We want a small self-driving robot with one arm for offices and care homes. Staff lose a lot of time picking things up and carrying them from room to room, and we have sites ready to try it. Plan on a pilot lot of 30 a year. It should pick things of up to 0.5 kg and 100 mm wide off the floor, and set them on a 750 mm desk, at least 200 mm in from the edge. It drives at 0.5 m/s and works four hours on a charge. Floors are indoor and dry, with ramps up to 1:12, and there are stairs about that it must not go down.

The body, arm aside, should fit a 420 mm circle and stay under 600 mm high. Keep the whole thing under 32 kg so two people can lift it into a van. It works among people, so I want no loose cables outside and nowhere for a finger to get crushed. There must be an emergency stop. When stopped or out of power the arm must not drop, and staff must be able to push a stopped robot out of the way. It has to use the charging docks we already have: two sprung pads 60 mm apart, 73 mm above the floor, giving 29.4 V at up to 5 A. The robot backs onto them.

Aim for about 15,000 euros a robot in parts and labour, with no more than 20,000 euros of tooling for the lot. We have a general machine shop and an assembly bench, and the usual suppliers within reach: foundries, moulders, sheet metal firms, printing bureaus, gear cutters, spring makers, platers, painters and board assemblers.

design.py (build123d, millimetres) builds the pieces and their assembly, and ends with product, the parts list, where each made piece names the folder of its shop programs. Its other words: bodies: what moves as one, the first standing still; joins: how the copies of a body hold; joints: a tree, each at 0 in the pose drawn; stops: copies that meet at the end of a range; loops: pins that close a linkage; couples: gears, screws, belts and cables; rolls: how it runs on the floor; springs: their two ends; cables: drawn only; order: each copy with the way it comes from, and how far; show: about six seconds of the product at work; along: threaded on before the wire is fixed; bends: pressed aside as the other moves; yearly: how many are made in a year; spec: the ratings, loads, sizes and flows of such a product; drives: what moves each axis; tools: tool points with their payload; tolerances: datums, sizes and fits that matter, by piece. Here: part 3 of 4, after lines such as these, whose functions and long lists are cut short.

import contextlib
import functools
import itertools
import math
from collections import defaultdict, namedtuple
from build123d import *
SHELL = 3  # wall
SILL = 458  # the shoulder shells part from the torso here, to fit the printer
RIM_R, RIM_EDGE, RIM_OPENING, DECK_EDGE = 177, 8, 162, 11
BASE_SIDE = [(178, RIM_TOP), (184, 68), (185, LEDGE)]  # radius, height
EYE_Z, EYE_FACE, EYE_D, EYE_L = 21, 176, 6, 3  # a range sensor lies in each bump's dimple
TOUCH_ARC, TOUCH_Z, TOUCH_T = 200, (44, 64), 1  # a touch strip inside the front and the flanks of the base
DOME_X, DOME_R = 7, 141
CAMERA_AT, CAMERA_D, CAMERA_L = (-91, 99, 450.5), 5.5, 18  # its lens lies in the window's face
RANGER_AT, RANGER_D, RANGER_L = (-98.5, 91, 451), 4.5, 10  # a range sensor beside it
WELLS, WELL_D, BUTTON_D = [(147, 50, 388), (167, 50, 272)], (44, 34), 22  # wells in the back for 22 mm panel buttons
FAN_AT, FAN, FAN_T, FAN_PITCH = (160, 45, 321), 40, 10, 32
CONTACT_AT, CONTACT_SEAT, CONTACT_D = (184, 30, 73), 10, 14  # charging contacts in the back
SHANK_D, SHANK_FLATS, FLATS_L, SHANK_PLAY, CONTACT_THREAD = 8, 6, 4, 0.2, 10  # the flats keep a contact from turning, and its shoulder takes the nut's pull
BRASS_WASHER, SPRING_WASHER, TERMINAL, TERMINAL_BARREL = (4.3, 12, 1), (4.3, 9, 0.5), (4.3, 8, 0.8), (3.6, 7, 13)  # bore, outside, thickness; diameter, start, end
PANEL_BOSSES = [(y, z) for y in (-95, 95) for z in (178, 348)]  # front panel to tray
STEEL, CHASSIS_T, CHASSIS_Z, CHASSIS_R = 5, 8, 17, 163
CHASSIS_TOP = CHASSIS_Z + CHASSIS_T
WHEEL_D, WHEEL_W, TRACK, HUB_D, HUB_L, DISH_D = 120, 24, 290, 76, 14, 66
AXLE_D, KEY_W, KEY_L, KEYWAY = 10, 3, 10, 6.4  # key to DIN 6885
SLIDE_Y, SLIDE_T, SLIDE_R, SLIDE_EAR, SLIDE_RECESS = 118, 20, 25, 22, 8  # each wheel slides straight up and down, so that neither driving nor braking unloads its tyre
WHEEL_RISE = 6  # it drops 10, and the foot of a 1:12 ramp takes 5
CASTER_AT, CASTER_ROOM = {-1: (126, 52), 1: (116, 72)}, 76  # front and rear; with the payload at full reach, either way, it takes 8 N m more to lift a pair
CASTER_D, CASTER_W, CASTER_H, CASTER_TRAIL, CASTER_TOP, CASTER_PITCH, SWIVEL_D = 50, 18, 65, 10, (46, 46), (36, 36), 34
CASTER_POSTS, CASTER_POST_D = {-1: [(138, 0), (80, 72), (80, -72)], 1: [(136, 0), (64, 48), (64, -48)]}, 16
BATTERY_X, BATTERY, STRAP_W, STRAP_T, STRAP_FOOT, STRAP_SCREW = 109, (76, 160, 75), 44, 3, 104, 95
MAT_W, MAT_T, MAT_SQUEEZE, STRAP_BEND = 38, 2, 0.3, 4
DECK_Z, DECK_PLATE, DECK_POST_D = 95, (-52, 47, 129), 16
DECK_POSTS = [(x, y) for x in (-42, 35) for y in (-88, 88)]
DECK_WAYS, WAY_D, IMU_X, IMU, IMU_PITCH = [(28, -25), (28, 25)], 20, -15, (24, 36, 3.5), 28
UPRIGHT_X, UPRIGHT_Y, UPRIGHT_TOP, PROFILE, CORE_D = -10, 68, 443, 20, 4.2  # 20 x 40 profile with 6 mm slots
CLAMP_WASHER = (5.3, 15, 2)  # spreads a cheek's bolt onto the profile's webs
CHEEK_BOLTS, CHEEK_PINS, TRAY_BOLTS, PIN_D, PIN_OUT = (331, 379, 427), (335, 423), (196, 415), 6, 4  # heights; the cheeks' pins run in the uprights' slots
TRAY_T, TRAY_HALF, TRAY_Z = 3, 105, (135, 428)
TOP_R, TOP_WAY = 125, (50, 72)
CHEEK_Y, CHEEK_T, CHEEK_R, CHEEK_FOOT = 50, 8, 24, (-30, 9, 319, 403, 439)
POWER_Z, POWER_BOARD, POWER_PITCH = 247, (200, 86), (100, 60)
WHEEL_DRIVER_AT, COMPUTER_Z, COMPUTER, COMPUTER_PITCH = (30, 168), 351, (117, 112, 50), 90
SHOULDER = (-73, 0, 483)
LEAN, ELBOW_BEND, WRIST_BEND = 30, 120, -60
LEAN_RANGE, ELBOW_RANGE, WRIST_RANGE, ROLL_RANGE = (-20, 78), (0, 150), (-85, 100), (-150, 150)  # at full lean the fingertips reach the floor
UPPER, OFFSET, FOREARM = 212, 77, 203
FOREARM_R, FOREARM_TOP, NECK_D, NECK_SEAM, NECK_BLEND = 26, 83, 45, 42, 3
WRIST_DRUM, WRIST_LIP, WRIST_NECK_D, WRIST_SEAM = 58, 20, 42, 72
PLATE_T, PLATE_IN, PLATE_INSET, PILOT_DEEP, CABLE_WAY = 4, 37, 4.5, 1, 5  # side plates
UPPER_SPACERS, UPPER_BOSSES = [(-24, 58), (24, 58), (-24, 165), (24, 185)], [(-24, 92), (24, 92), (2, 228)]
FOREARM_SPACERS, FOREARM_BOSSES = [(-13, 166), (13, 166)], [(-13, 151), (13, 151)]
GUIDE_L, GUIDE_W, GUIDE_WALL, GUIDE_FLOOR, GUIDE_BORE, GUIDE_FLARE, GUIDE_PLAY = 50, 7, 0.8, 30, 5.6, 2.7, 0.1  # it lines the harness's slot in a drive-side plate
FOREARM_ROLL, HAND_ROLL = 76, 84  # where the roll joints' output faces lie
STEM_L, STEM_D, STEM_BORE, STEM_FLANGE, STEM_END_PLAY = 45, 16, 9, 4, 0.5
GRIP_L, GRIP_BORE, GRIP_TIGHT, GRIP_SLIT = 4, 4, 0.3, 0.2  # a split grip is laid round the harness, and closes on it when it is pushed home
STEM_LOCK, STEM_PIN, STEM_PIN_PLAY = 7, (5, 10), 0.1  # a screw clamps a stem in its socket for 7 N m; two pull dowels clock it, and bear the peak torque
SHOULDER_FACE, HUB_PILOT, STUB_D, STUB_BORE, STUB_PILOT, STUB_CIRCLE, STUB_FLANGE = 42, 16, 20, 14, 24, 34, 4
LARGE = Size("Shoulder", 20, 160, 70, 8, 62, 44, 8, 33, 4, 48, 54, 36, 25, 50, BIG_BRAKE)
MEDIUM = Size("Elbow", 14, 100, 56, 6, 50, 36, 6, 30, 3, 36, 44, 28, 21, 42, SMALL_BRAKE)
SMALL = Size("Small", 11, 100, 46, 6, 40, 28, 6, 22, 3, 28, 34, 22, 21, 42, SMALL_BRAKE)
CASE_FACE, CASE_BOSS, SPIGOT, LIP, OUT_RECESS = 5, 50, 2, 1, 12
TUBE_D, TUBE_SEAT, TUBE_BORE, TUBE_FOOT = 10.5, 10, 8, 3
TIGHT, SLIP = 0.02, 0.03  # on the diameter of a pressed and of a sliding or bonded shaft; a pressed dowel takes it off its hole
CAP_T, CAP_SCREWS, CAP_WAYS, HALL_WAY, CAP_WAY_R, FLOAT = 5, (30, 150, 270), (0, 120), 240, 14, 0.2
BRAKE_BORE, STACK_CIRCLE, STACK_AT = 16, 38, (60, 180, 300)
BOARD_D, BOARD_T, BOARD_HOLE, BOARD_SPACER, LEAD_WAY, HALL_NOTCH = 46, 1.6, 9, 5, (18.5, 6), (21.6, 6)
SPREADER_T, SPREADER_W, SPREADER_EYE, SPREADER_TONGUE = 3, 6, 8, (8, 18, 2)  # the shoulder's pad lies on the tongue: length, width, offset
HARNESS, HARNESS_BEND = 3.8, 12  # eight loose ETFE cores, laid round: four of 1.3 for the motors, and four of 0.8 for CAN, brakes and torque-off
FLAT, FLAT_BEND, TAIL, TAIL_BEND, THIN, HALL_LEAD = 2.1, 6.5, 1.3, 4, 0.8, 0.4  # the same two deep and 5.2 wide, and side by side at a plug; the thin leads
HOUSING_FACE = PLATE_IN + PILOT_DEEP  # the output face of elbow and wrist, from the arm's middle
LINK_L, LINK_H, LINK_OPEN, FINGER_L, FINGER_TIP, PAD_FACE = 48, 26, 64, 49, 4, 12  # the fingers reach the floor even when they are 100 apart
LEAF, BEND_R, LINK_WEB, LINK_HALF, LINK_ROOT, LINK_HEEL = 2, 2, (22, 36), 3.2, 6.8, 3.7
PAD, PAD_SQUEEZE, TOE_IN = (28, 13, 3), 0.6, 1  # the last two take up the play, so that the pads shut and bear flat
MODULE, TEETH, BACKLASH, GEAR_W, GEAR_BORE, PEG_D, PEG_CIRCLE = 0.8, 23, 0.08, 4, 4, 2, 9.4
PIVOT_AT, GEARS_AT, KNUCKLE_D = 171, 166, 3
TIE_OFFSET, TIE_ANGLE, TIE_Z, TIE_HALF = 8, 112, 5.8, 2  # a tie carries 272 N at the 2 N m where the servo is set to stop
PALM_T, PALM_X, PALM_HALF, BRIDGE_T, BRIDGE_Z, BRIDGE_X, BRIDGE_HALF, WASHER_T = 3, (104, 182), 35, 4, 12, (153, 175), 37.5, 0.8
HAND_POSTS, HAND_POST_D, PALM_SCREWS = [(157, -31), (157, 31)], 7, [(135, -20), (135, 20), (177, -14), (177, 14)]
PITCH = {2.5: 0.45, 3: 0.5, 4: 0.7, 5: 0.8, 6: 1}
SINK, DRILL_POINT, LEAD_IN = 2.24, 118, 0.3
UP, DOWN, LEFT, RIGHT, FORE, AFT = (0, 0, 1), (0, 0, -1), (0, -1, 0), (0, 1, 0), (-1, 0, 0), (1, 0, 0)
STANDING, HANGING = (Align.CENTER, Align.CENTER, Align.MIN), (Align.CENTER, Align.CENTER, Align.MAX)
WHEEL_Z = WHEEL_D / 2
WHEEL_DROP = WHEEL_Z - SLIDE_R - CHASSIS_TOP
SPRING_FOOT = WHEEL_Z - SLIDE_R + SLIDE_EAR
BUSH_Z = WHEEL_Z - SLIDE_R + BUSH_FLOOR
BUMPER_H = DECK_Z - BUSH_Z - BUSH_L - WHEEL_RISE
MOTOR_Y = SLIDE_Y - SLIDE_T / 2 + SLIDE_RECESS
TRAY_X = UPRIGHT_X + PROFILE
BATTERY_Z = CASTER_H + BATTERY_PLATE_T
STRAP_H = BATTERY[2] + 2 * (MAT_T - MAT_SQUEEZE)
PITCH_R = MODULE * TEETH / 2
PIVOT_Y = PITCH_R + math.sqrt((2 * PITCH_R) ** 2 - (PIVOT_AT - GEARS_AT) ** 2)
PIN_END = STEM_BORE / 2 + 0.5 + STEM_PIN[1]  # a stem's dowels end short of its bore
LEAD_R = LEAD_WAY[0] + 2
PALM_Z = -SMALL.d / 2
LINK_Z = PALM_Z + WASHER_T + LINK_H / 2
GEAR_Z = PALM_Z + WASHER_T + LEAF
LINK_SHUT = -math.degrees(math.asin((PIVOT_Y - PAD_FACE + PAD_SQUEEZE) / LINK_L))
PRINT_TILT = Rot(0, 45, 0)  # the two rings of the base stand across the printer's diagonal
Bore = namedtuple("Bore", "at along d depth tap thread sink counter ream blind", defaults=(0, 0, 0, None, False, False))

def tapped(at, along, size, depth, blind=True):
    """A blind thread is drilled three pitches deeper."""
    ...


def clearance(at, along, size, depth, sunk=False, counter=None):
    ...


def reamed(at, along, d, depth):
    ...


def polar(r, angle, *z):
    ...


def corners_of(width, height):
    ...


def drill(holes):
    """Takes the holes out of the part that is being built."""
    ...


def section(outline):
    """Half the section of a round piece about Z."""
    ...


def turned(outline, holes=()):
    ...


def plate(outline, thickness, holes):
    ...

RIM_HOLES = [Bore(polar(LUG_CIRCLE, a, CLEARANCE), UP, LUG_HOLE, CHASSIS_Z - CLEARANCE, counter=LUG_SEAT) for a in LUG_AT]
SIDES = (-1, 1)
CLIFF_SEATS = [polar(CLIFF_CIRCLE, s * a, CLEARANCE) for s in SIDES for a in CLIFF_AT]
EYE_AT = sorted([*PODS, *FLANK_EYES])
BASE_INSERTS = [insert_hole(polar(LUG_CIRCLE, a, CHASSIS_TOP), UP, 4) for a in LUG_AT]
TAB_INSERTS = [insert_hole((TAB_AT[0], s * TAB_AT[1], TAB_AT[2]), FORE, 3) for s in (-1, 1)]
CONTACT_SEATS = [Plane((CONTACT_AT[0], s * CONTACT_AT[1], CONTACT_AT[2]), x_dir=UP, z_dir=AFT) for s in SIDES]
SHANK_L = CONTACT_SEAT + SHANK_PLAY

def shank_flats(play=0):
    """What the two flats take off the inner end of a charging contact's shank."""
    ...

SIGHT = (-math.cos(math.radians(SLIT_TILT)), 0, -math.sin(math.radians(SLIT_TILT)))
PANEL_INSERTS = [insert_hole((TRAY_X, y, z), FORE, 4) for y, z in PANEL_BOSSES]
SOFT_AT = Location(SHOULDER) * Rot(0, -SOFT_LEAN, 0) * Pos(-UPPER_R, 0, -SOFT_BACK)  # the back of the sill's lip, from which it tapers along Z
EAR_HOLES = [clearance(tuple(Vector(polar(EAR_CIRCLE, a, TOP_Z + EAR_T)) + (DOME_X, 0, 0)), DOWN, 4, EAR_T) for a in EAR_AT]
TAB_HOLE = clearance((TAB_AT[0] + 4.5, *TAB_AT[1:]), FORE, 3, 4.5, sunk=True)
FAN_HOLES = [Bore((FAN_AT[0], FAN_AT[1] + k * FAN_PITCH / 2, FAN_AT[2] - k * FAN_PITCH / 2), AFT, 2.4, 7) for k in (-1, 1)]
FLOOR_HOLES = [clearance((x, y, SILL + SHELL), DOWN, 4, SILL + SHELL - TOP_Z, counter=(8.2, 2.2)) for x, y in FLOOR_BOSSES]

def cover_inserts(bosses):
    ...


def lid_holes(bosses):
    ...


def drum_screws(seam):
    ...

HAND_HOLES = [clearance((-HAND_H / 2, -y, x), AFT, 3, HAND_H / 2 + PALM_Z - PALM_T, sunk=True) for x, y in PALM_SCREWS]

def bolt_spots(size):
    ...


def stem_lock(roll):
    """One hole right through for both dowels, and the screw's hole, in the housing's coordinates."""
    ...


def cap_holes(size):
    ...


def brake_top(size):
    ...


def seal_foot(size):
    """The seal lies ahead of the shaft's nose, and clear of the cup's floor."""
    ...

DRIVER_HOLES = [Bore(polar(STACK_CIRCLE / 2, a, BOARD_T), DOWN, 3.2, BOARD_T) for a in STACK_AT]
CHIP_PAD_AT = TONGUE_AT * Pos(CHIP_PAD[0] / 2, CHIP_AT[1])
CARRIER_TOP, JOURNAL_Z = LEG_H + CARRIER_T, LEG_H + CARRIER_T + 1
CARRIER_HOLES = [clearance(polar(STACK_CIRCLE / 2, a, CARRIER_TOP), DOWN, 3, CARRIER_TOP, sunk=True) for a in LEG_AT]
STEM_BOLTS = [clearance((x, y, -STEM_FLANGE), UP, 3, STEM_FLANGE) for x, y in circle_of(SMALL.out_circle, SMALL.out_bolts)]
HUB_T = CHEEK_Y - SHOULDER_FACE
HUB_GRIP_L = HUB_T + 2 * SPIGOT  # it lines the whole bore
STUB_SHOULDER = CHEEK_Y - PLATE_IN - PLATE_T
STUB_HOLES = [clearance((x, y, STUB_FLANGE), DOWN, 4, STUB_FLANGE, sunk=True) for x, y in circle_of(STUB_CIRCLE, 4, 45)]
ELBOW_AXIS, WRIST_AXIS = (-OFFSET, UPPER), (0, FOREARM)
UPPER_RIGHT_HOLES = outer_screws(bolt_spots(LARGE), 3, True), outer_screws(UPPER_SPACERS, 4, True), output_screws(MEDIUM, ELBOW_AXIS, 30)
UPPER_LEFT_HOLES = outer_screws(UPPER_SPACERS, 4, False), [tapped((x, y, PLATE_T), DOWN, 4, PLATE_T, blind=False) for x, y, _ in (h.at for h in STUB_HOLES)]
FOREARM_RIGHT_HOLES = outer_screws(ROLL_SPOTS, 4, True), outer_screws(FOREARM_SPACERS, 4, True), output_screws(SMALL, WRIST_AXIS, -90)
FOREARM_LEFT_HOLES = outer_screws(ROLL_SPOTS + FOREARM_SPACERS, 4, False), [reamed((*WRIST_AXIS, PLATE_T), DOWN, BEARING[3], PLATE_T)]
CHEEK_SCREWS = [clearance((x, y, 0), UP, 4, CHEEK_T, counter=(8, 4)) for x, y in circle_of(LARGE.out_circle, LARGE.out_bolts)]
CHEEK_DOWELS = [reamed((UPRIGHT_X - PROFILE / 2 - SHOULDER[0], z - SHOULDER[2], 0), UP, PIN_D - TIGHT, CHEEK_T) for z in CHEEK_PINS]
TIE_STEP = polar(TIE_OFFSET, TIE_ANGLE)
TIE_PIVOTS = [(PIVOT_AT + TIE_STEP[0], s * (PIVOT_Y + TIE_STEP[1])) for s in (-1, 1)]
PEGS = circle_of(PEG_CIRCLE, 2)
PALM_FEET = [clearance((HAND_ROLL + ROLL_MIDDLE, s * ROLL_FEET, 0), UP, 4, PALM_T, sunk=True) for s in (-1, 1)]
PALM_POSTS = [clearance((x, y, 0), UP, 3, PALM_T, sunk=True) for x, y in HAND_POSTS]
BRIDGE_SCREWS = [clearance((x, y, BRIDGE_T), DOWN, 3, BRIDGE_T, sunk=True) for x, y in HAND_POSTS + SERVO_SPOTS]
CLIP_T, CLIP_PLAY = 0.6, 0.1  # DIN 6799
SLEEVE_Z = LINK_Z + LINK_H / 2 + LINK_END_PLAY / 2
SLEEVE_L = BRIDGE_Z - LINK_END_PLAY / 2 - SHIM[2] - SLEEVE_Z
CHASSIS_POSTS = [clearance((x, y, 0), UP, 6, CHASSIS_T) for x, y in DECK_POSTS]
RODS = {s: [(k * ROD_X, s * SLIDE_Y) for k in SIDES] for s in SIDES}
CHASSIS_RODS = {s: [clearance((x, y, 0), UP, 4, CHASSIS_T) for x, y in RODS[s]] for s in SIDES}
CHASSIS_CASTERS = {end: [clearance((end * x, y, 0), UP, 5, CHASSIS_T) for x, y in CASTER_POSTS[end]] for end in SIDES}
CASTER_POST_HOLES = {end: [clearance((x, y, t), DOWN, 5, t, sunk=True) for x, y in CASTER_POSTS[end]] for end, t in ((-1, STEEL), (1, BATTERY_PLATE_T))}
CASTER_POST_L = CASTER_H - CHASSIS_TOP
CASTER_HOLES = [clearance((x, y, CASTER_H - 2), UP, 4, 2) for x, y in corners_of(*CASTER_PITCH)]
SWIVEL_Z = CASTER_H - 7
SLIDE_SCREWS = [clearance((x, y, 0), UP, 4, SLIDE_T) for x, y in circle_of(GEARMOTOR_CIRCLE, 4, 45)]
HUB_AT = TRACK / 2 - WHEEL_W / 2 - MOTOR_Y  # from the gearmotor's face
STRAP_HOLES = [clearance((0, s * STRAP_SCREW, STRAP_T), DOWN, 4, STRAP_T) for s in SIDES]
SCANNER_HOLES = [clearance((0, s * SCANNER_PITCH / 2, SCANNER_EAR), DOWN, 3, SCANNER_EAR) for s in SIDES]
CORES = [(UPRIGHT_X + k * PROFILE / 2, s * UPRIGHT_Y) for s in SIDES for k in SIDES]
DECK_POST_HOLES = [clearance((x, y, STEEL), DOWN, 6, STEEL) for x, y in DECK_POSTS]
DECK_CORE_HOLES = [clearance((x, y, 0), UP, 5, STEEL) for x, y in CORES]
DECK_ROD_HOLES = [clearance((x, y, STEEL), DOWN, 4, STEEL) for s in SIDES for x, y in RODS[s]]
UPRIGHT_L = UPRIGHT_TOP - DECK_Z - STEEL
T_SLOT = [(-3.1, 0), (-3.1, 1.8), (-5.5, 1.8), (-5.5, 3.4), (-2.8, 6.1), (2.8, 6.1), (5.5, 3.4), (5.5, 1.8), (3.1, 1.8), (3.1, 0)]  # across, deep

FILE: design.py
PROFILE_VOID = [(2.7, 8.2), (-2.7, 8.2), (-2.7, 6.2), (-6.1, 2.8), (-6.1, -2.8), (-2.7, -6.2), (-2.7, -8.2), (2.7, -8.2), (2.7, -6.2), (6.1, -2.8), (6.1, 2.8), (2.7, 6.2)]
UPRIGHT_THREADS = [Bore((k * PROFILE / 2, 0, z), way, CORE_D, 15, 5, 15) for k in SIDES for z, way in ((0, UP), (UPRIGHT_L, DOWN))]
UPRIGHT_REST = reamed((0, PROFILE / 2, CHEEK_FOOT[2] - PIN_D / 2 - DECK_Z - STEEL), LEFT, PIN_D - TIGHT, PROFILE)  # the cheek stands on this dowel while it is bolted
UPRIGHT_HOLES = [clearance((0, PROFILE / 2, z - DECK_Z - STEEL), LEFT, 5, PROFILE) for z in CHEEK_BOLTS] + [UPRIGHT_REST]


def profile_outline():
    h = PROFILE / 2
    half = [(h + a, d - h) for a, d in T_SLOT] + [(2 * h - 1, -h), (2 * h, 1 - h)] + [(2 * h - d, a) for a, d in T_SLOT] + [(2 * h, h - 1), (2 * h - 1, h)] + [(h - a, h - d) for a, d in T_SLOT]
    return half + [(-x, -y) for x, y in half]


def make_upright():
    with BuildPart() as upright:
        with BuildSketch():
            Polygon(*profile_outline(), align=None)
            Polygon(*PROFILE_VOID, align=None, mode=Mode.SUBTRACT)
            with Locations(*[(k * PROFILE / 2, 0) for k in SIDES]):
                Circle(CORE_D / 2, mode=Mode.SUBTRACT)
        extrude(amount=UPRIGHT_L)
        drill(UPRIGHT_THREADS + UPRIGHT_HOLES)
    return upright.part


SLOT_NUT_THREAD = tapped((0, 0, -0.4), DOWN, 5, 5, blind=False)


def make_slot_nut():
    with BuildPart() as nut:
        with BuildSketch(Plane.XZ):
            Polygon((-2.9, -0.4), (-2.9, -1.8), (-5.2, -1.8), (-5.2, -3.3), (-3.1, -5.4), (3.1, -5.4), (5.2, -3.3), (5.2, -1.8), (2.9, -1.8), (2.9, -0.4), align=None)
        extrude(amount=5, both=True)
        drill([SLOT_NUT_THREAD])
    return nut.part


POWER_SPOTS = [(y, POWER_Z + z) for y, z in corners_of(*POWER_PITCH)]
WHEEL_DRIVERS = [(s * WHEEL_DRIVER_AT[0], WHEEL_DRIVER_AT[1]) for s in SIDES]
TRAY_NUTS = [clearance((s * UPRIGHT_Y, z, TRAY_T), DOWN, 5, TRAY_T) for s in SIDES for z in TRAY_BOLTS]
TRAY_PANEL = [clearance((y, z, TRAY_T), DOWN, 4, TRAY_T) for y, z in PANEL_BOSSES]
TRAY_COMPUTER = [clearance((y, COMPUTER_Z + z, 0), UP, 3, TRAY_T) for y, z in corners_of(COMPUTER_PITCH, COMPUTER_PITCH)]
TRAY_THREADS = [tapped((y, z, TRAY_T), DOWN, 3, TRAY_T, blind=False) for y, z in POWER_SPOTS + [(y + h.at[0], z + h.at[1]) for y, z in WHEEL_DRIVERS for h in DRIVER_HOLES]]
TRAY_HOLES = TRAY_NUTS + TRAY_PANEL + TRAY_COMPUTER + TRAY_THREADS


def tray_outline():
    with BuildSketch() as outline:
        with Locations((0, sum(TRAY_Z) / 2)):
            RectangleRounded(2 * TRAY_HALF, TRAY_Z[1] - TRAY_Z[0], 8)
    return outline.sketch


def make_tray():
    return plate(tray_outline(), TRAY_T, TRAY_HOLES)


TOP_CORE_HOLES = [clearance((x, y, STEEL), DOWN, 5, STEEL) for x, y in CORES]
TOP_HOLES = TOP_CORE_HOLES + [tapped((h.at[0], s * h.at[1], STEEL), DOWN, 4, STEEL, blind=False) for h in EAR_HOLES + FLOOR_HOLES for s in SIDES]


def top_outline():
    with BuildSketch() as outline:
        with Locations((DOME_X, 0)):
            Circle(TOP_R)
        with Locations((UPRIGHT_X - PROFILE, 0)):
            Rectangle(2 * TOP_R, 3 * TOP_R, align=(Align.MAX, Align.CENTER), mode=Mode.SUBTRACT)
        with Locations(*[(UPRIGHT_X - PROFILE, s * (CHEEK_Y + CHEEK_T / 2)) for s in SIDES]):
            RectangleRounded(4 * PROFILE, CHEEK_T + 2, 2, mode=Mode.SUBTRACT)
        with Locations(TOP_WAY):
            Circle(WAY_D / 2, mode=Mode.SUBTRACT)
    return outline.sketch


def make_top_plate():
    return plate(top_outline(), STEEL, TOP_HOLES)


# ================================================================ Electrics
POWER_HOLES = [Bore((x, y, BOARD_T), DOWN, 3.2, BOARD_T) for x, y in corners_of(*POWER_PITCH)]


def make_power_board():
    with BuildSketch() as outline:
        RectangleRounded(*POWER_BOARD, 3)
    return plate(outline.sketch, BOARD_T, POWER_HOLES)


COMPUTER_THREADS = [tapped((x, y, 0), UP, 3, 7, blind=False) for x, y in corners_of(COMPUTER_PITCH, COMPUTER_PITCH)]


def make_computer():
    with BuildPart() as case:
        Box(*COMPUTER, align=STANDING)
        fillet(case.edges().filter_by(Axis.Z), 8)
        with Locations((0, 0, COMPUTER[2])), GridLocations(8, 0, 11, 1):
            Box(4, COMPUTER[1] - 24, 8, align=HANGING, mode=Mode.SUBTRACT)
        drill(COMPUTER_THREADS)
    return case.part


IMU_HOLES = [clearance((0, s * IMU_PITCH / 2, IMU[2]), DOWN, 3, IMU[2]) for s in SIDES]


def make_inertial_unit():
    with BuildPart() as unit:
        Box(*IMU, align=STANDING)
        Box(IMU[0], IMU_PITCH - 8, 10, align=STANDING)
        drill(IMU_HOLES)
    return unit.part


def make_fan():  # frame and impeller as one
    with BuildPart() as fan:
        with BuildSketch():
            RectangleRounded(FAN, FAN, 3)
            Circle(FAN / 2 - 1, mode=Mode.SUBTRACT)
            Circle(FAN / 4)
            with PolarLocations(FAN * 3 / 8 - 0.4, 7):
                Rectangle(FAN / 4 - 0.4, 1.5, rotation=10)
        extrude(amount=FAN_T)
        drill([Bore((x, y, 0), UP, 3.2, FAN_T) for x, y in corners_of(FAN_PITCH, FAN_PITCH)])
    return fan.part


BUTTON_BARREL = [(0, -42), (BUTTON_D - 2, -42), (BUTTON_D - 2, -14), (BUTTON_D, -14), (BUTTON_D, 0), (29, 0)]  # IEC 60947-5-1, 22 mm


def make_stop_button():  # the head latches in and is twisted free; drawn as one with the body
    return turned([*BUTTON_BARREL, (29, 8, 1), (16, 8), (16, 16), (32, 16, 1), (32, 27, 4), (0, 27)])


def make_panel_button():  # button and body as one
    return turned([*BUTTON_BARREL, (29, 8, 1), (21, 8), (21, 11, 1), (0, 11)])


def make_button_nut():
    return turned([(BUTTON_D, 0), (29, 0, 0.5), (29, 5, 0.5), (BUTTON_D, 5)])


CONTACT_STUD = SHANK_L + CONTACT_THREAD
CONTACT = [(0, -CONTACT_STUD), (4, -CONTACT_STUD, 0.5), (4, -SHANK_L - 1.5), (3, -SHANK_L - 1.5), (3, -SHANK_L), (SHANK_D, -SHANK_L), (SHANK_D, 0), (CONTACT_D, 0), (CONTACT_D, 2, 0.8), (0, 2)]


def make_charging_contact():
    with BuildPart() as contact:
        revolve(section(CONTACT), Axis.Z)
        add(shank_flats(), mode=Mode.SUBTRACT)
    return contact.part


def make_ring_terminal():
    (bore, outside, t), (d, start, end) = TERMINAL, TERMINAL_BARREL
    with BuildPart() as terminal:
        with BuildSketch():
            Circle(outside / 2)
            Rectangle(start + 1, d - 0.6, align=(Align.MIN, Align.CENTER))
            Circle(bore / 2, mode=Mode.SUBTRACT)
        extrude(amount=t)
        with Locations(Plane((start, 0, d / 2 + 0.1), z_dir=AFT)):
            Cylinder(d / 2, end - start, align=STANDING)
    return terminal.part


def make_touch_strip():
    """As it lies on the inside of the base shell."""
    with BuildPart() as strip:
        with BuildSketch(Plane.XZ.rotated((0, 0, 180 - TOUCH_ARC / 2))):
            with BuildLine():
                outer = ThreePointArc(*[(r - SHELL, z) for r, z in BASE_SIDE])
                inner = ThreePointArc(*[(r - SHELL - TOUCH_T, z) for r, z in BASE_SIDE])
                Line(outer @ 0, inner @ 0)
                Line(outer @ 1, inner @ 1)
            make_face()
            with Locations((0, TOUCH_Z[0])):
                Rectangle(2 * RIM_R, TOUCH_Z[1] - TOUCH_Z[0], align=Align.MIN, mode=Mode.INTERSECT)
        revolve(axis=Axis.Z, revolution_arc=TOUCH_ARC)
    return strip.part


def make_grommet():
    bore, lip = WAY_D - 4, WAY_D + 5
    return turned([(bore, -2, 0.8), (lip, -2, 1), (lip, 0), (WAY_D, 0), (WAY_D, STEEL), (lip, STEEL), (lip, STEEL + 2, 1), (bore, STEEL + 2, 0.8)])


def make_cable_bush():
    return turned([(STEM_BORE - 1, -1.5, 1), (HUB_PILOT + 3, -1.5), (HUB_PILOT + 3, 0), (HUB_PILOT + 0.04, 0), (HUB_PILOT + 0.04, CHEEK_T - SPIGOT - 0.1, 0.5), (STEM_BORE - 1, CHEEK_T - SPIGOT - 0.1)])


def barrel(d, length):
    return turned([(0, 0), (d, 0), (d, length), (0, length)])

# ================================================================ Standard parts
HEADS = {  # diameter, height, socket
    "ISO4762": {3: (5.5, 3, 2.5), 4: (7, 4, 3), 5: (8.5, 5, 4)},
    "ISO7380": {3: (5.7, 1.65, 2), 4: (7.6, 2.2, 2.5), 5: (9.5, 2.75, 3), 6: (10.5, 3.3, 4)},
    "ISO10642": {3: (6.72, 1.86, 2), 4: (8.96, 2.48, 2.5), 5: (11.2, 3.1, 3)},
    "ISO7045": {2.5: (5, 2.1, 1.5)},
    "TAPPING": {2.2: (4.2, 1.8, 1.3), 2.9: (5.5, 2.4, 1.6)},
}


@functools.cache
def screw(standard, d, length):
    across, high, socket = HEADS[standard][d]
    if standard == "ISO10642":
        head, top = [(d, -high), (across, 0)], 0
    else:
        head, top = [(d, 0), (across, 0), (across, high, high * (0.1 if standard == "ISO4762" else 0.7))], high
    with BuildPart() as bolt:
        revolve(section([(0, -length), (d, -length, d / 9), *head, (0, top)]), Axis.Z)
        with BuildSketch(Plane.XY.offset(top)):
            RegularPolygon(socket / 2, 6, major_radius=False)
        extrude(amount=-0.55 * high, mode=Mode.SUBTRACT)
    return bolt.part


def dowel(d, length):
    return turned([(0, 0), (d, 0, d / 10), (d, length, d / 10), (0, length)])


def pull_dowel(d, length):
    """The thread in its outer end is drawn at its core size."""
    return turned([(0, 0), (d, 0, d / 10), (d, length, LEAD_IN), (3 - PITCH[3], length), (3 - PITCH[3], length - 7), (0, length - 7)])


def make_spring_pin():
    """As it sits in its hole, with the slot nearly shut."""
    d, length = PEG_D + 2 * TIGHT, GEAR_W + LEAF
    with BuildPart() as pin:
        revolve(section([(0.6 * PEG_D, 0), (d, 0, 0.2), (d, length, 0.2), (0.6 * PEG_D, length)]), Axis.Z, 350)
    return pin.part


def insert(d):
    return turned([(d, -2 * d), (d + 1, -2 * d), (d + 1, 0), (d, 0)])


def e_clip(groove, outside):
    with BuildPart() as clip:
        with BuildSketch():
            Circle(outside / 2)
            Circle(groove / 2, mode=Mode.SUBTRACT)
            Rectangle(outside, 0.85 * groove, align=(Align.MIN, Align.CENTER), mode=Mode.SUBTRACT)
        extrude(amount=CLIP_T)
    return clip.part


def lock_nut(d, across, high, collar):
    with BuildPart() as hexagon:
        with BuildSketch():
            RegularPolygon(across / 2, 6, major_radius=False)
            Circle(d / 2, mode=Mode.SUBTRACT)
        extrude(amount=high)
        revolve(section([(d, high), (across - 0.4, high), (across - 0.4, high + collar, 0.5), (d, high + collar)]), Axis.Z)
    return hexagon.part


# ================================================================ Putting it together
PLACES, BODIES, JOINS, STEPS = defaultdict(list), defaultdict(list, base=[]), [], [[]]
JOINTS, DRIVES, COUPLES, LOOPS, STOPS, SPRINGS, ROLLERS, CABLES = [], [], [], [], [], [], [], []
WORLD, FLIP = Location(), Rot(180, 0, 0)
SIDE_NAMES = {-1: "left", 1: "right"}


def facing(at, z_dir, x_dir=None):
    return Plane(at, x_dir=x_dir, z_dir=z_dir).location


def across(y):
    """A plate that stands along a link, with its right face at y."""
    return Plane.XZ.offset(-y).location


def point(frame, at=(0, 0, 0)):
    return [round(v, 3) for v in (frame * Pos(at)).position]


def heading(frame, way=UP):
    return [round(v, 6) for v in ((frame * Pos(way)).position - frame.position).normalized()]


def fit(piece, body, place):
    """Adds a copy of a piece to a body, and gives the copy's name."""
    PLACES[piece].append(place)
    BODIES[body].append(f"{piece}-{len(PLACES[piece])}")
    return BODIES[body][-1]


def step(copies, frame, way, travel):
    STEPS[-1].append({"put": copies, "from": heading(frame, way), "travel": travel} if STEPS[-1] else {"put": copies})
    return copies


def put(piece, body, place, way=UP, travel=60, **joins):
    """One copy that comes from a side of its own; press= or glue= names the copy that holds it."""
    (copy,) = step([fit(piece, body, place)], place, way, travel)
    JOINS.extend([copy, other, how] for how, other in joins.items())
    return copy


def put_all(piece, body, places, way=UP, travel=60, **joins):
    """Copies that come from the same side go in one step."""
    copies = []
    for _, alike in itertools.groupby(places, lambda place: heading(place, way)):
        alike = list(alike)
        copies += step([fit(piece, body, place) for place in alike], alike[0], way, travel)
    JOINS.extend([copy, other, how] for copy in copies for how, other in joins.items())
    return copies


def put_unit(parts, place, way=UP, travel=60):
    """The parts of one bought unit, as (piece, body)."""
    return step([fit(piece, body, place) for piece, body in parts], place, way, travel)


def mouths(frame, holes):
    return [frame * facing(h.at, -Vector(h.along)) * Pos(0, 0, -h.counter[1] if h.counter else 0) for h in holes]


def fasten(piece, body, frame, holes, **joins):
    """A screw or an insert in each hole. Screws that go into metal take medium thread locker."""
    return put_all(piece, body, mouths(frame, holes), **joins)


@contextlib.contextmanager
def aside(name, frame=WORLD, way=UP, travel=100):
    """What is fitted here is built aside, and goes in as one."""
    STEPS.append([])
    yield
    steps = STEPS.pop()
    STEPS[0].append({"group": name, "steps": steps})
    STEPS[-1].append({"put": ["@" + name], "from": heading(frame, way), "travel": travel} if STEPS[-1] else {"put": ["@" + name]})


def hinge(name, on, moves, frame, way=UP, **more):
    JOINTS.append({"name": name, "type": "hinge", "on": on, "moves": moves, "at": point(frame), "axis": heading(frame, way), **more})


def depth_of(body):
    """How many joints lie between a body and the base."""
    return next((1 + depth_of(joint["on"]) for joint in JOINTS if joint["moves"] == body), 0)


def bearing(size, inner, outer, place, way=UP):
    return put_unit([(f"Inner ring {size}", inner), (f"Outer ring {size}", outer)], place, way)


def route(body, frame, *stations):
    return [[body, point(frame, at), heading(frame, way)] for at, way in stations]


def cable(d, through, colour="black"):
    CABLES.append({"d": d, "finish": colour + " rubber", "through": through})


UPPER_AT = Location(SHOULDER) * Rot(0, -LEAN, 0)
ELBOW_AT = UPPER_AT * Pos(-OFFSET, 0, UPPER) * Rot(0, -ELBOW_BEND, 0)
WRIST_AT = ELBOW_AT * Pos(0, 0, FOREARM) * Rot(0, -WRIST_BEND, 0)
GRIPPER_AT = WRIST_AT * facing((0, 0, 0), AFT, UP)
TRAY_AT = Plane.YZ.offset(TRAY_X).location
RIGHT_PLATE, LEFT_PLATE = across(PLATE_IN + PLATE_T), across(-PLATE_IN)

# An axis: its joint, size and housing; the body and frame of its output, and of its housing; range; N m rated and peak, degrees a second.
# Rated is the motor's torque, less 0.004 N m for the seal, through a gear of 70%; the peak is held under what the reducer's size bears.
Drive = namedtuple("Drive", "name size housing on out moves at range rated peak speed")
PITCH_AXIS, ROLL_AXIS = facing((0, HOUSING_FACE, 0), LEFT, UP), facing((0, 0, 0), UP, RIGHT)
J1 = Drive("shoulder", LARGE, "Shoulder housing", "base", Location(SHOULDER) * across(SHOULDER_FACE), "upper arm", UPPER_AT * facing((0, SHOULDER_FACE, 0), LEFT, UP), [a - LEAN for a in LEAN_RANGE], 33, 64, 60)
J2 = Drive("elbow", MEDIUM, "Elbow housing", "upper arm", UPPER_AT * across(HOUSING_FACE) * Pos(ELBOW_AXIS) * Rot(0, 0, 30), "elbow", ELBOW_AT * PITCH_AXIS, [a - ELBOW_BEND for a in ELBOW_RANGE], 7.4, 19, 60)
J3 = Drive("forearm roll", SMALL, "Roll housing", "elbow", ELBOW_AT * Pos(0, 0, FOREARM_ROLL) * ROLL_AXIS, "forearm", ELBOW_AT * Pos(0, 0, FOREARM_ROLL) * ROLL_AXIS, list(ROLL_RANGE), 3.9, 11, 90)
J4 = Drive("wrist", SMALL, "Wrist housing", "forearm", ELBOW_AT * across(HOUSING_FACE) * Pos(WRIST_AXIS) * Rot(0, 0, -90), "wrist", WRIST_AT * PITCH_AXIS, [a - WRIST_BEND for a in WRIST_RANGE], 3.9, 11, 90)
J5 = Drive("hand roll", SMALL, "Roll housing", "wrist", WRIST_AT * Pos(0, 0, HAND_ROLL) * ROLL_AXIS, "hand", WRIST_AT * Pos(0, 0, HAND_ROLL) * ROLL_AXIS, list(ROLL_RANGE), 3.9, 11, 120)


def build_joint(j, way=DOWN):
    """Motor, brake, encoders, reducer and driver board of one axis."""
    size, link, fast, gear = j.size, j.moves, j.name + " rotor", j.size.gear
    rear, tail, long = j.at * Pos(0, 0, size.rear), j.at * Pos(0, 0, brake_top(size)), "Shoulder " * (size is LARGE)
    stack = [tail * Pos(polar(STACK_CIRCLE / 2, a)) for a in STACK_AT]
    with aside(j.name + " drive", j.at, way, 150):
        housing = put(j.housing, link, j.at)
        front = bearing(6802, fast, link, j.at * Pos(0, 0, size.front + SPIGOT + LIP))
        windings = put(f"Stator {size.stator}", link, j.at, glue=housing)
        with aside(j.name + " shaft", j.at):
            shaft = put((long + "rotor shaft").capitalize(), fast, j.at)
            magnets = put(f"Rotor {size.stator}", fast, j.at, press=shaft)
            back = bearing(6802, fast, link, rear * Pos(0, 0, -1))
        wave = put(f"Wave generator {gear}", fast, j.at, DOWN)  # pressed on by itself, with the shaft's tail on the anvil
        put("Shaft seal", fast, j.at * Pos(0, 0, seal_foot(size)), DOWN, press=wave)
        put(f"{size.name} end cap", link, rear)
        fasten("Cap screw M3x10", link, rear, cap_holes(size)[:3])
        brake = put_unit([((long + "brake body").capitalize(), link), ((long + "brake disc").capitalize(), fast)], rear * Pos(0, 0, CAP_T))
        put("Motor encoder ring", fast, tail, glue=shaft)
        output, _ = step([fit(f"Flexspline {gear}", j.on, j.out), fit(f"Circular spline {gear}", link, j.at)], j.at, DOWN, 60)
        if size is not LARGE:
            put_all("Cap screw M3x25", link, [j.at * Pos(x, y, CASE_FACE) * FLIP for x, y in bolt_spots(size)])
        tube = put((long + "cable tube").capitalize(), j.on, j.at, travel=100, press=output)
        put("Output encoder ring", j.on, tail, glue=tube)
        if size is LARGE:
            spreader = put("Heat spreader", link, tail)
            put("Thin thermal pad", link, tail * CHIP_PAD_AT * Pos(0, 0, SPREADER_T), glue=spreader)
            put_all("Spacer 2", link, [at * Pos(0, 0, SPREADER_T) for at in stack[:2]])
        put_all("Spacer 5", link, stack[2:] if size is LARGE else stack)
        board = put("Driver board", link, tail * Pos(0, 0, BOARD_SPACER))
        put_all("Cap screw M3x25" if long else "Cap screw M3x20", link, [at * Pos(0, 0, BOARD_SPACER + BOARD_T) for at in stack])
        put("Board grip", link, tail * Pos(0, 0, BOARD_SPACER), press=board)
    JOINS.extend([[front[1], housing, "press"], *[[copy, shaft, "press"] for copy in (front[0], back[0], brake[1], wave)]])
    hinge(j.name, j.on, link, j.at, range=j.range)
    hinge(fast, link, fast, j.at)
    COUPLES.append({"follows": fast, "drive": j.name, "ratio": size.ratio, "between": [wave, output], "unit": True})
    DRIVES.append({"joint": j.name, "by": [windings, magnets], "rated": j.rated, "peak": j.peak, "speed": j.speed, "brake": True})


def fit_carrier(j):
    """A pitch joint's second bearing goes on when the board's leads have been plugged in."""
    foot = j.at * Pos(0, 0, j.size.rear + CAP_T)
    with aside(j.name + " carrier", foot):
        journal = put("Bearing carrier", j.moves, foot)
        JOINS.append([bearing(6802, j.moves, j.on, foot * Pos(0, 0, JOURNAL_Z))[0], journal, "press"])
    fasten("Flat screw M3x30", j.moves, foot, CARRIER_HOLES)


def fit_stem(j):
    stem = put("Roll stem", j.on, j.out, DOWN)
    fasten("Cap screw M3x10", j.on, j.out, STEM_BOLTS)
    put("Cable grip", j.on, j.out * Pos(0, 0, GRIP_L - STEM_L) * FLIP, press=stem)


def fit_guide(j, plate_copy, turn):
    """The harness is held at the tube's mouth, so that it lies still in the guide."""
    put("Tube grip", j.on, j.out * Pos(0, 0, TUBE_FOOT + GRIP_L) * FLIP, press=next(copy for copy in reversed(BODIES[j.on]) if copy.startswith("Cable tube")))
    put("Cable guide", j.on, j.out * Rot(0, 0, turn), DOWN, glue=plate_copy)


def close_drum(j, frame, roll, seam):
    """The next joint's stem is locked in the tang, and the two covers close round it."""
    pin, screw_hole = stem_lock(roll)
    put_all("Dowel 5x10", j.moves, [j.at * facing((pin.at[0], s * (PIN_END - STEM_PIN[1]), HOUSING_FACE), (0, s, 0)) for s in SIDES], press=j.housing + "-1")
    fasten("Button screw M4x6", j.moves, j.at, [screw_hole])
    put(f"Outer {j.name} cover", j.moves, frame, AFT)
    put(f"Inner {j.name} cover", j.moves, frame, FORE)
    fasten("Tapping screw 2.2x9.5", j.moves, frame, drum_screws(seam))


def close_link(name, frame, bosses):
    with aside(name + " cover", frame, LEFT):
        fasten("Insert M3", name, frame, cover_inserts(bosses), press=put(name.capitalize() + " cover", name, frame))
    put(name.capitalize() + " lid", name, frame, RIGHT)
    fasten("Flat screw M3x12", name, frame, lid_holes(bosses))


def meshing(phase, bearing_to):
    """How a gear stands that meshes with one at this phase."""
    return 2 * bearing_to + 180 + 180 / TEETH - phase


def build_gripper():
    g, half = GRIPPER_AT, {1: "left", -1: "right"}
    palm_at, bridge_at = g * Pos(0, 0, PALM_Z - PALM_T), g * Pos(0, 0, BRIDGE_Z)
    horn_turn = meshing(LINK_OPEN + 180, math.degrees(math.atan2(PITCH_R - PIVOT_Y, GEARS_AT - PIVOT_AT)))
    horn_at, idler_at = g * Pos(GEARS_AT, PITCH_R, GEAR_Z) * Rot(0, 0, horn_turn), g * Pos(GEARS_AT, -PITCH_R, GEAR_Z) * Rot(0, 0, meshing(horn_turn, -90))
    knuckle = Vector(PIVOT_AT, PIVOT_Y) + polar(LINK_L, LINK_OPEN)
    stud_at = {s: g * Pos(knuckle.X + TIE_STEP[0], s * (knuckle.Y + TIE_STEP[1]), TIE_Z) for s in SIDES}
    gears = {}
    palm = put("Palm plate", "hand", palm_at)
    put("Idler stud", "hand", idler_at, press=palm)
    idler = put("Finger gear", "idler", idler_at)
    put("E-clip 3.2", "hand", g * Pos(GEARS_AT, -PITCH_R, GEAR_Z + GEAR_W + CLIP_PLAY), FORE)
    put_all("Hand post", "hand", [g * Pos(x, y, PALM_Z) for x, y in HAND_POSTS])
    fasten("Flat screw M3x8", "hand", palm_at, PALM_POSTS)
    for s in SIDES:
        link, finger, pivot, hand = half[s] + " link", half[s] + " finger", g * Pos(PIVOT_AT, s * PIVOT_Y), FLIP if s < 0 else WORLD
        link_at, finger_at = pivot * Rot(0, 0, s * LINK_OPEN), g * Pos(knuckle.X, s * knuckle.Y, LINK_Z) * Rot(0, 0, -s * TOE_IN)
        put("Dowel 4x40", "hand", pivot * Pos(0, 0, PALM_Z - PALM_T), press=palm)
        put("Nylon washer", "hand", pivot * Pos(0, 0, PALM_Z))
        with aside(link, g):
            channel_copy = put("Finger link", link, link_at * Pos(0, 0, LINK_Z) * hand)
            gears[s] = put("Finger gear", link, link_at * Pos(0, 0, GEAR_Z) * Rot(0, 0, 180 * (s > 0)), AFT if s > 0 else FORE)
            for peg in put_all("Spring pin", link, [link_at * Pos(x, y, GEAR_Z - LEAF) for x, y in PEGS], DOWN, press=gears[s]):
                JOINS.append([peg, channel_copy, "press"])
            with aside(finger, link_at, AFT):
                jaw = put("Finger", finger, finger_at * hand)
                put("Finger pad", finger, finger_at * hand * facing((FINGER_L - 1 - PAD[0] / 2, PAD[2] - PAD_FACE, 0), LEFT, AFT), glue=jaw)
            put("Dowel 3x26", finger, finger_at * Pos(0, 0, -LINK_H / 2), press=jaw)
            put("Finger stud", finger, stud_at[s], press=jaw)
        put("Link sleeve", "hand", pivot * Pos(0, 0, SLEEVE_Z))
        put("Shim", "hand", pivot * Pos(0, 0, SLEEVE_Z + SLEEVE_L))  # picked by a depth gauge from the posts' tops to the sleeve
        hinge(link, "hand", link, pivot)
        hinge(finger, link, finger, finger_at)
    with aside("bridge", g):
        bridge = put("Bridge plate", "hand", bridge_at)
        servo = step([fit("Servo case", "hand", bridge_at * Pos(GEARS_AT, 0)), fit("Servo horn", "horn", horn_at * Pos(0, 0, GEAR_W))], g, DOWN, 60)
        fasten("Flat screw M3x8", "hand", bridge_at, BRIDGE_SCREWS[2:])
        driver = put("Finger gear", "horn", horn_at, DOWN)
        for peg in put_all("Spring pin", "horn", [horn_at * Pos(x, y) for x, y in PEGS], DOWN, press=driver):
            JOINS.append([peg, servo[1], "press"])
        put("Pan screw M2.5x6", "horn", horn_at * FLIP)
        for s, (x, y) in zip(SIDES, TIE_PIVOTS):
            tie, hanger = half[s] + " tie", g * Pos(x, y, TIE_Z + LEAF) * FLIP
            put("Bridge stud", "hand", hanger, press=bridge)
            put("Tie link", tie, g * Pos(x, y, TIE_Z) * Rot(0, 0, s * LINK_OPEN), DOWN)
            put("E-clip 2.3", "hand", hanger * Pos(0, 0, LEAF + CLIP_PLAY) * Rot(0, 0, 90 * s), FORE)
            hinge(tie, "hand", tie, hanger, DOWN)
            LOOPS.append({"between": [tie, half[s] + " finger"], "at": point(stud_at[s]), "axis": heading(g)})
    fasten("Flat screw M3x8", "hand", bridge_at, BRIDGE_SCREWS[:2])
    for s in SIDES:
        put("E-clip 2.3", half[s] + " finger", stud_at[s] * Pos(0, 0, LEAF + CLIP_PLAY), FORE)
    hinge("grip", "hand", "horn", horn_at, range=[0, round(LINK_OPEN - LINK_SHUT, 1)])
    hinge("idler", "hand", "idler", idler_at)
    for follows, drive, between in (("left link", "grip", [gears[1], driver]), ("idler", "grip", [idler, driver]), ("right link", "idler", [gears[-1], idler])):
        COUPLES.append({"follows": follows, "drive": drive, "ratio": -1, "between": between})
    DRIVES.append({"joint": "grip", "by": servo, "rated": 2, "peak": 2, "speed": 60, "brake": True})  # set to stop at 2 N m, to spare the ties: 21 N at each pad; the brake keeps 12, and the payload needs 4
    return palm_at


def build_hand():
    with aside("hand", WRIST_AT):
        palm_at = build_gripper()
        build_joint(J5, LEFT)
        fasten("Flat screw M4x8", "hand", palm_at, PALM_FEET)
        fit_stem(J5)
        put("Hand cover", "hand", WRIST_AT, DOWN, 160)
        put("Hand nose", "hand", WRIST_AT, UP, 100)
        fasten("Flat screw M3x8", "hand", WRIST_AT, HAND_HOLES)


def build_forearm():
    right, left = ELBOW_AT * RIGHT_PLATE, ELBOW_AT * LEFT_PLATE
    build_joint(J4)
    build_hand()
    close_drum(J4, WRIST_AT, HAND_ROLL, WRIST_SEAM)
    side = put("Right forearm plate", "forearm", right, DOWN)
    fasten("Flat screw M3x10", "forearm", right, FOREARM_RIGHT_HOLES[2])
    fit_guide(J4, side, 0)
    put_all("Arm spacer", "forearm", [right * Pos(x, y, PLATE_T) for x, y in FOREARM_SPACERS], travel=100)
    build_joint(J3, FORE)
    fasten("Flat screw M4x10", "forearm", right, FOREARM_RIGHT_HOLES[0] + FOREARM_RIGHT_HOLES[1])
    fit_carrier(J4)
    put("Left forearm plate", "forearm", left)
    fasten("Flat screw M4x10", "forearm", left, FOREARM_LEFT_HOLES[0])
    close_link("forearm", ELBOW_AT, FOREARM_BOSSES)
    fit_stem(J3)


def build_upper_arm():
    right, left = UPPER_AT * RIGHT_PLATE, UPPER_AT * LEFT_PLATE
    build_joint(J2, FORE)
    close_drum(J2, ELBOW_AT, FOREARM_ROLL, NECK_SEAM)
    side = put("Right upper arm plate", "upper arm", right, DOWN)
    fasten("Flat screw M3x10", "upper arm", right, UPPER_RIGHT_HOLES[2])
    fit_guide(J2, side, -180 / MEDIUM.out_bolts)
    put_all("Arm spacer", "upper arm", [right * Pos(x, y, PLATE_T) for x, y in UPPER_SPACERS], travel=100)
    fasten("Flat screw M4x10", "upper arm", right, UPPER_RIGHT_HOLES[1])
    build_joint(J1, UP)
    fasten("Flat screw M3x30", "upper arm", right, UPPER_RIGHT_HOLES[0])
    fit_carrier(J2)
    with aside("left upper arm plate", left, travel=60):
        put("Left upper arm plate", "upper arm", left)
        stub_at = left * Pos(0, 0, PLATE_T)
        stub = put("Stub axle", "upper arm", stub_at)
        fasten("Flat screw M4x8", "upper arm", stub_at, STUB_HOLES)
        JOINS.append([bearing(6804, "upper arm", "base", stub_at * Pos(0, 0, STUB_SHOULDER))[0], stub, "press"])  # with the stub's pilot on the anvil
    fasten("Flat screw M4x10", "upper arm", left, UPPER_LEFT_HOLES[0])
    close_link("upper arm", UPPER_AT, UPPER_BOSSES)
    hub = put("Shoulder hub", "base", J1.out, DOWN)
    put("Hub grip", "base", J1.out * Pos(0, 0, HUB_GRIP_L - HUB_T - SPIGOT) * FLIP, press=hub)
    cheek, cheek_at = fit_cheek(1)
    fasten("Cap screw M4x20", "base", cheek_at, CHEEK_SCREWS)
    put("Cable bush", "base", cheek_at, DOWN, press=cheek)
    fit_cheek(-1)


def fit_cheek(s):
    """Its two dowels stand out toward the upright. The left one slides on its bearing, and so takes up the gap between the uprights."""
    name, at = SIDE_NAMES[s] + " cheek", Location(SHOULDER) * across(s * CHEEK_Y + CHEEK_T * (s > 0))
    with aside(name, way=(0, s, 0), travel=60):
        cheek = put(name.capitalize(), "base", at)
        put_all("Dowel 6x12", "base", [at * Pos(*h.at[:2], -PIN_OUT * (s > 0)) for h in CHEEK_DOWELS], (0, 0, -s), press=cheek)
    return cheek, at


def build_wheel(s, chassis):
    slide, wheel = SIDE_NAMES[s] + " slide", SIDE_NAMES[s] + " wheel"
    slide_at, motor_at = facing((0, s * (SLIDE_Y + SLIDE_T / 2), WHEEL_Z), (0, -s, 0), (s, 0, 0)), facing((0, s * MOTOR_Y, WHEEL_Z), (0, s, 0), AFT)
    rods = put_all("Slide rod", "base", [Pos(x, y, CHASSIS_TOP) for x, y in RODS[s]])
    fasten("Button screw M4x16", "base", Pos(0, 0, CHASSIS_Z), CHASSIS_RODS[s])  # drawn tight once the slide has set the rods' pitch
    with aside(wheel + " drive"):
        carrier = put("Wheel slide", slide, slide_at)
        bushes = put_all("Linear bush", slide, [Pos(x, y, BUSH_Z) for x, y in RODS[s]], glue=carrier)
        motor = put_unit([("Gearmotor", slide), ("Gearmotor shaft", wheel)], motor_at, DOWN)
        fasten("Cap screw M4x20", slide, slide_at, SLIDE_SCREWS)
        put("Key", wheel, motor_at * Pos(KEYWAY - 0.2, 0, HUB_AT + 2), AFT)
        with aside(wheel, motor_at):
            tyre = put("Tyre", wheel, motor_at * Pos(0, 0, HUB_AT))
            put("Wheel hub", wheel, motor_at * Pos(0, 0, HUB_AT), glue=tyre)
        put("Large washer", wheel, motor_at * Pos(0, 0, HUB_AT + HUB_L))
        put("Cap screw M4x10", wheel, motor_at * Pos(0, 0, HUB_AT + HUB_L + 1))
    springs = put_all("Wheel spring", "base", [Pos(x, y, SPRING_FOOT) for x, y in RODS[s]])
    bumpers = [put("Bump ring", "base", Pos(x, y, DECK_Z - BUMPER_H), press=rod) for (x, y), rod in zip(RODS[s], rods)]
    JOINTS.append({"name": slide, "type": "slide", "on": "base", "moves": slide, "at": [*RODS[s][0], WHEEL_Z], "axis": list(UP), "range": [-WHEEL_DROP, WHEEL_RISE]})
    hinge(wheel, slide, wheel, Pos(0, s * MOTOR_Y, WHEEL_Z), LEFT)
    STOPS.extend([{"joint": slide, "at": -WHEEL_DROP, "between": [carrier, chassis]}, {"joint": slide, "at": WHEEL_RISE, "between": [bushes[0], bumpers[0]]}])
    SPRINGS.extend({"copy": spring, "from": [slide, [x, y, SPRING_FOOT]], "to": ["base", [x, y, DECK_Z]]} for spring, (x, y) in zip(springs, RODS[s]))
    DRIVES.append({"joint": wheel, "by": motor, "rated": 2.5, "peak": 7, "speed": 480, "brake": True})
    ROLLERS.append([wheel, tyre])


def build_casters(end):
    name, carrier, bolt = {-1: ("front", "Caster plate", "Flat screw M5x16"), 1: ("rear", "Battery plate", "Flat screw M5x40")}[end]
    plate_at = Rot(0, 0, 90 - 90 * end) * Pos(0, 0, CASTER_H)
    put_all("Caster post", "base", [plate_at * Pos(x, y, -CASTER_POST_L) for x, y in CASTER_POSTS[end]])
    fasten("Button screw M5x16", "base", Pos(0, 0, CHASSIS_Z), CHASSIS_CASTERS[end])
    with aside(name + " casters"):
        put(carrier, "base", plate_at)
        for s in SIDES:
            caster, at = f"{name} {SIDE_NAMES[s]} caster", Pos(end * CASTER_AT[end][0], s * CASTER_AT[end][1])
            axle = at * Pos(CASTER_TRAIL, 0, CASTER_D / 2) * across(0)
            copies = step([fit("Caster top", "base", at), fit("Caster fork", caster, at), fit("Caster wheel", caster + " wheel", axle)], at, DOWN, 60)
            fasten("Button screw M4x6", "base", at, CASTER_HOLES)
            hinge(caster, "base", caster, at * Pos(0, 0, SWIVEL_Z))
            hinge(caster + " wheel", caster, caster + " wheel", axle)
            ROLLERS.append([caster + " wheel", copies[2]])
    fasten(bolt, "base", plate_at, CASTER_POST_HOLES[end])


def mount_board(piece, at, holes):
    put_all("Spacer 5", "base", [at * Pos(*h.at[:2], -BOARD_SPACER) for h in holes])
    put(piece, "base", at)
    fasten("Cap screw M3x10", "base", at, holes)


POWER_AT = TRAY_AT * Pos(0, POWER_Z, TRAY_T + BOARD_SPACER)
WHEEL_DRIVER_PLACES = [TRAY_AT * Pos(y, z, TRAY_T + BOARD_SPACER) for y, z in WHEEL_DRIVERS]
COMPUTER_AT, STRAP_AT = TRAY_AT * Pos(0, COMPUTER_Z, TRAY_T), Pos(BATTERY_X, 0, BATTERY_Z)
SCANNER_AT = STRAP_AT * Pos(0, 0, STRAP_H + STRAP_T)


def build_base():
    chassis_at, deck_at = Pos(0, 0, CHASSIS_Z), Pos(0, 0, DECK_Z)
    chassis = put("Chassis", "base", chassis_at)
    for s in SIDES:
        build_wheel(s, chassis)
        build_casters(s)
    put_all("Battery mat", "base", [STRAP_AT * Pos(s * (MAT_W + 1) / 2, 0) for s in SIDES], glue="Battery plate-1")
    pack = put("Battery", "base", STRAP_AT * Pos(0, 0, MAT_T - MAT_SQUEEZE))
    put("Battery mat", "base", STRAP_AT * Pos(0, 0, STRAP_H + MAT_SQUEEZE - MAT_T), glue=pack)
    put("Battery strap", "base", STRAP_AT, travel=100)
    fasten("Cap screw M4x8", "base", STRAP_AT, STRAP_HOLES)
    put("Laser scanner", "base", SCANNER_AT)
    fasten("Cap screw M3x6", "base", SCANNER_AT, SCANNER_HOLES)
    put_all("Deck post", "base", [Pos(x, y, CHASSIS_TOP) for x, y in DECK_POSTS])
    fasten("Button screw M6x20", "base", chassis_at, CHASSIS_POSTS)
    with aside("frame"):
        put("Deck plate", "base", deck_at)
        put_all("Grommet", "base", [deck_at * Pos(at) for at in DECK_WAYS])
        for s in SIDES:
            with aside(SIDE_NAMES[s] + " upright"):
                foot = Pos(UPRIGHT_X, s * UPRIGHT_Y, DECK_Z + STEEL)
                upright = put("Upright", "base", foot)
                put("Dowel 6x24", "base", foot * facing((0, s * PROFILE / 2, UPRIGHT_REST.at[2]), (0, -s, 0)), press=upright)
        fasten("Button screw M5x16", "base", deck_at, DECK_CORE_HOLES)
    fasten("Button screw M6x16", "base", deck_at, DECK_POST_HOLES)
    fasten("Button screw M4x16", "base", deck_at, DECK_ROD_HOLES)
    put("Inertial unit", "base", deck_at * Pos(IMU_X, 0, STEEL))
    fasten("Cap screw M3x8", "base", deck_at * Pos(IMU_X, 0, STEEL), IMU_HOLES)
    for z in TRAY_BOLTS:
        put_all("Slot nut", "base", [TRAY_AT * Pos(s * UPRIGHT_Y, z) for s in SIDES], RIGHT, UPRIGHT_L)
    with aside("tray", travel=UPRIGHT_L):
        tray = put("Tray", "base", TRAY_AT)
        put("Computer", "base", COMPUTER_AT)
        fasten("Cap screw M3x8", "base", TRAY_AT, TRAY_COMPUTER)
        mount_board("Power board", POWER_AT, POWER_HOLES)
        for at in WHEEL_DRIVER_PLACES:
            put("Thick thermal pad", "base", at * CHIP_PAD_AT * Pos(0, 0, -BOARD_SPACER), glue=tray)
            mount_board("Driver board", at, DRIVER_HOLES)
    fasten("Button screw M5x8", "base", TRAY_AT, TRAY_NUTS)


def on_side(s, holes):
    return [h._replace(at=(h.at[0], s * h.at[1], h.at[2])) for h in holes]


def behind_window(s, at, length):
    """The place of a barrel whose face lies at that point."""
    return facing((at[0], s * at[1], at[2]), SIGHT) * Pos(0, 0, -length)

def close_base():
    with aside("base shell", travel=SILL):
        fasten("Insert M4", "base", WORLD, BASE_INSERTS, press=(shell := put("Base shell", "base", PRINT_TILT.inverse())))
        fasten("Insert M3", "base", WORLD, TAB_INSERTS, press=shell)
        put("Touch strip", "base", WORLD, AFT, 10, glue=shell)
        put_all("Charging contact", "base", [seat.location for seat in CONTACT_SEATS])
        depths = itertools.accumulate((SHANK_L, BRASS_WASHER[2], TERMINAL[2], SPRING_WASHER[2]))
        for piece, depth in zip(("Brass washer", "Ring terminal", "Spring washer M4", "Lock nut M4"), depths):
            put_all(piece, "base", [seat.location * Pos(0, 0, -depth) * FLIP for seat in CONTACT_SEATS])
    with aside("rim", way=DOWN):
        put_all("Cliff sensor", "base", [Pos(at) for at in CLIFF_SEATS], glue=(rim := put("Lower rim", "base", PRINT_TILT.inverse())))
        put_all("Rim sensor", "base", [facing(polar(EYE_FACE - EYE_L, a, EYE_Z), polar(1, a, 0)) for a in EYE_AT], DOWN, 20, glue=rim)
    fasten("Button screw M4x16", "base", WORLD, RIM_HOLES)
    with aside("front", way=FORE, travel=250):
        fasten("Insert M4", "base", WORLD, PANEL_INSERTS, press=(panel := put("Front panel", "base", WORLD)))
        put("Sill lip", "base", SOFT_AT, travel=100, glue=panel)
        for s in SIDES:
            (window,) = step([fit(SIDE_NAMES[s].capitalize() + " slit window", "base", WORLD)], WORLD, -Vector(SIGHT), 25)
            JOINS.append([window, panel, "glue"])
            put("Camera", "base", behind_window(s, CAMERA_AT, CAMERA_L), DOWN, 20, glue=window)
            put("Range sensor", "base", behind_window(s, RANGER_AT, RANGER_L), DOWN, 30, glue=window)
    fasten("Cap screw M4x10", "base", TRAY_AT, TRAY_PANEL)


def close_torso():
    for s in SIDES:
        seats = [facing((UPRIGHT_X, s * (UPRIGHT_Y + PROFILE / 2), z), (0, s, 0)) for z in CHEEK_BOLTS]
        put_all("Clamp washer", "base", seats)
        put_all("Button screw M5x30", "base", [at * Pos(0, 0, CLAMP_WASHER[2]) for at in seats])
    put("Top plate", "base", Pos(0, 0, UPRIGHT_TOP), travel=300)
    put("Grommet", "base", Pos(*TOP_WAY, UPRIGHT_TOP), travel=20)
    fasten("Button screw M5x16", "base", Pos(0, 0, UPRIGHT_TOP), TOP_CORE_HOLES)
    for s, button in zip(SIDES, ("Main switch", "Stop button")):
        side, fan = SIDE_NAMES[s], facing((FAN_AT[0], s * FAN_AT[1], FAN_AT[2]), FORE, UP)
        with aside(side + " side", way=(0, s, 0), travel=200):
            put(side.capitalize() + " side shell", "base", WORLD)
            for piece, (x, y, z) in zip((button, "Push button"), WELLS):
                put(piece, "base", facing((x, s * y, z), AFT), travel=100)
                put("Button nut", "base", facing((x - SHELL, s * y, z), FORE))
            put("Fan", "base", fan)
            fasten("Tapping screw 2.9x16", "base", Pos(-FAN_T, 0, 0), on_side(s, FAN_HOLES))
        fasten("Cap screw M4x8", "base", WORLD, on_side(s, EAR_HOLES))
        fasten("Flat screw M3x10", "base", WORLD, on_side(s, [TAB_HOLE]))
    for s in SIDES:
        put(SIDE_NAMES[s].capitalize() + " shoulder shell", "base", WORLD, travel=300)
        fasten("Button screw M4x16", "base", WORLD, on_side(s, FLOOR_HOLES))


build_base()
close_base()
with aside("arm", travel=200):
    build_forearm()
    build_upper_arm()
close_torso()


# ================================================================ Cables
def board_top(j):
    return brake_top(j.size) + BOARD_SPACER + BOARD_T


def mouth(plug, top):
    """Where a lead leaves or enters a flat socket of a driver board, and the way outward."""
    return polar(*plug, top + TAIL), polar(1, plug[1], 0)


def over_the_rim(plug, notch, top, r=LEAD_R):
    """From a socket down through a notch of the board."""
    return mouth(plug, top), (polar(r, notch, top - TAIL_BEND), DOWN)


def through_joint(j, start):
    """Up the cable tube to the grip in the board. The cores take the joint's twist on this length."""
    return route(j.on, j.at, ((0, 0, start), UP)) + route(j.moves, j.at, ((0, 0, board_top(j) - BOARD_T), UP))


def into_pitch_joint(j, start, frame, along):
    """Laid flat along the guide and round into the tube's grip, then laid round up the tube. The frame lies on the axis, in the link's middle."""
    y, back = PLATE_IN + PLATE_T - FLAT / 2 - 0.05, -Vector(along)
    inlet = (back * (GUIDE_L - 4) + (0, PLATE_IN - 3, 0), Vector(along) + RIGHT)
    cable(FLAT, start + route(j.on, frame, inlet, (back * GUIDE_FLOOR + (0, y, 0), along), (back * FLAT_BEND + (0, y, 0), along), ((0, y - FLAT_BEND, 0), LEFT)))
    cable(HARNESS, through_joint(j, HOUSING_FACE - y + FLAT_BEND))


def out_of_pitch_joint(j, roll):
    """From under the board, through the cap's notch and the tang into the stem, where a grip holds it clear of the metal."""
    x, z = LEAD_R, HOUSING_FACE
    return route(j.moves, j.at, ((x, 0, board_top(j) - TAIL_BEND), DOWN), ((x, 0, z + HARNESS_BEND), DOWN), ((x + HARNESS_BEND, 0, z), AFT), ((roll - STEM_L + 12, 0, z), AFT))
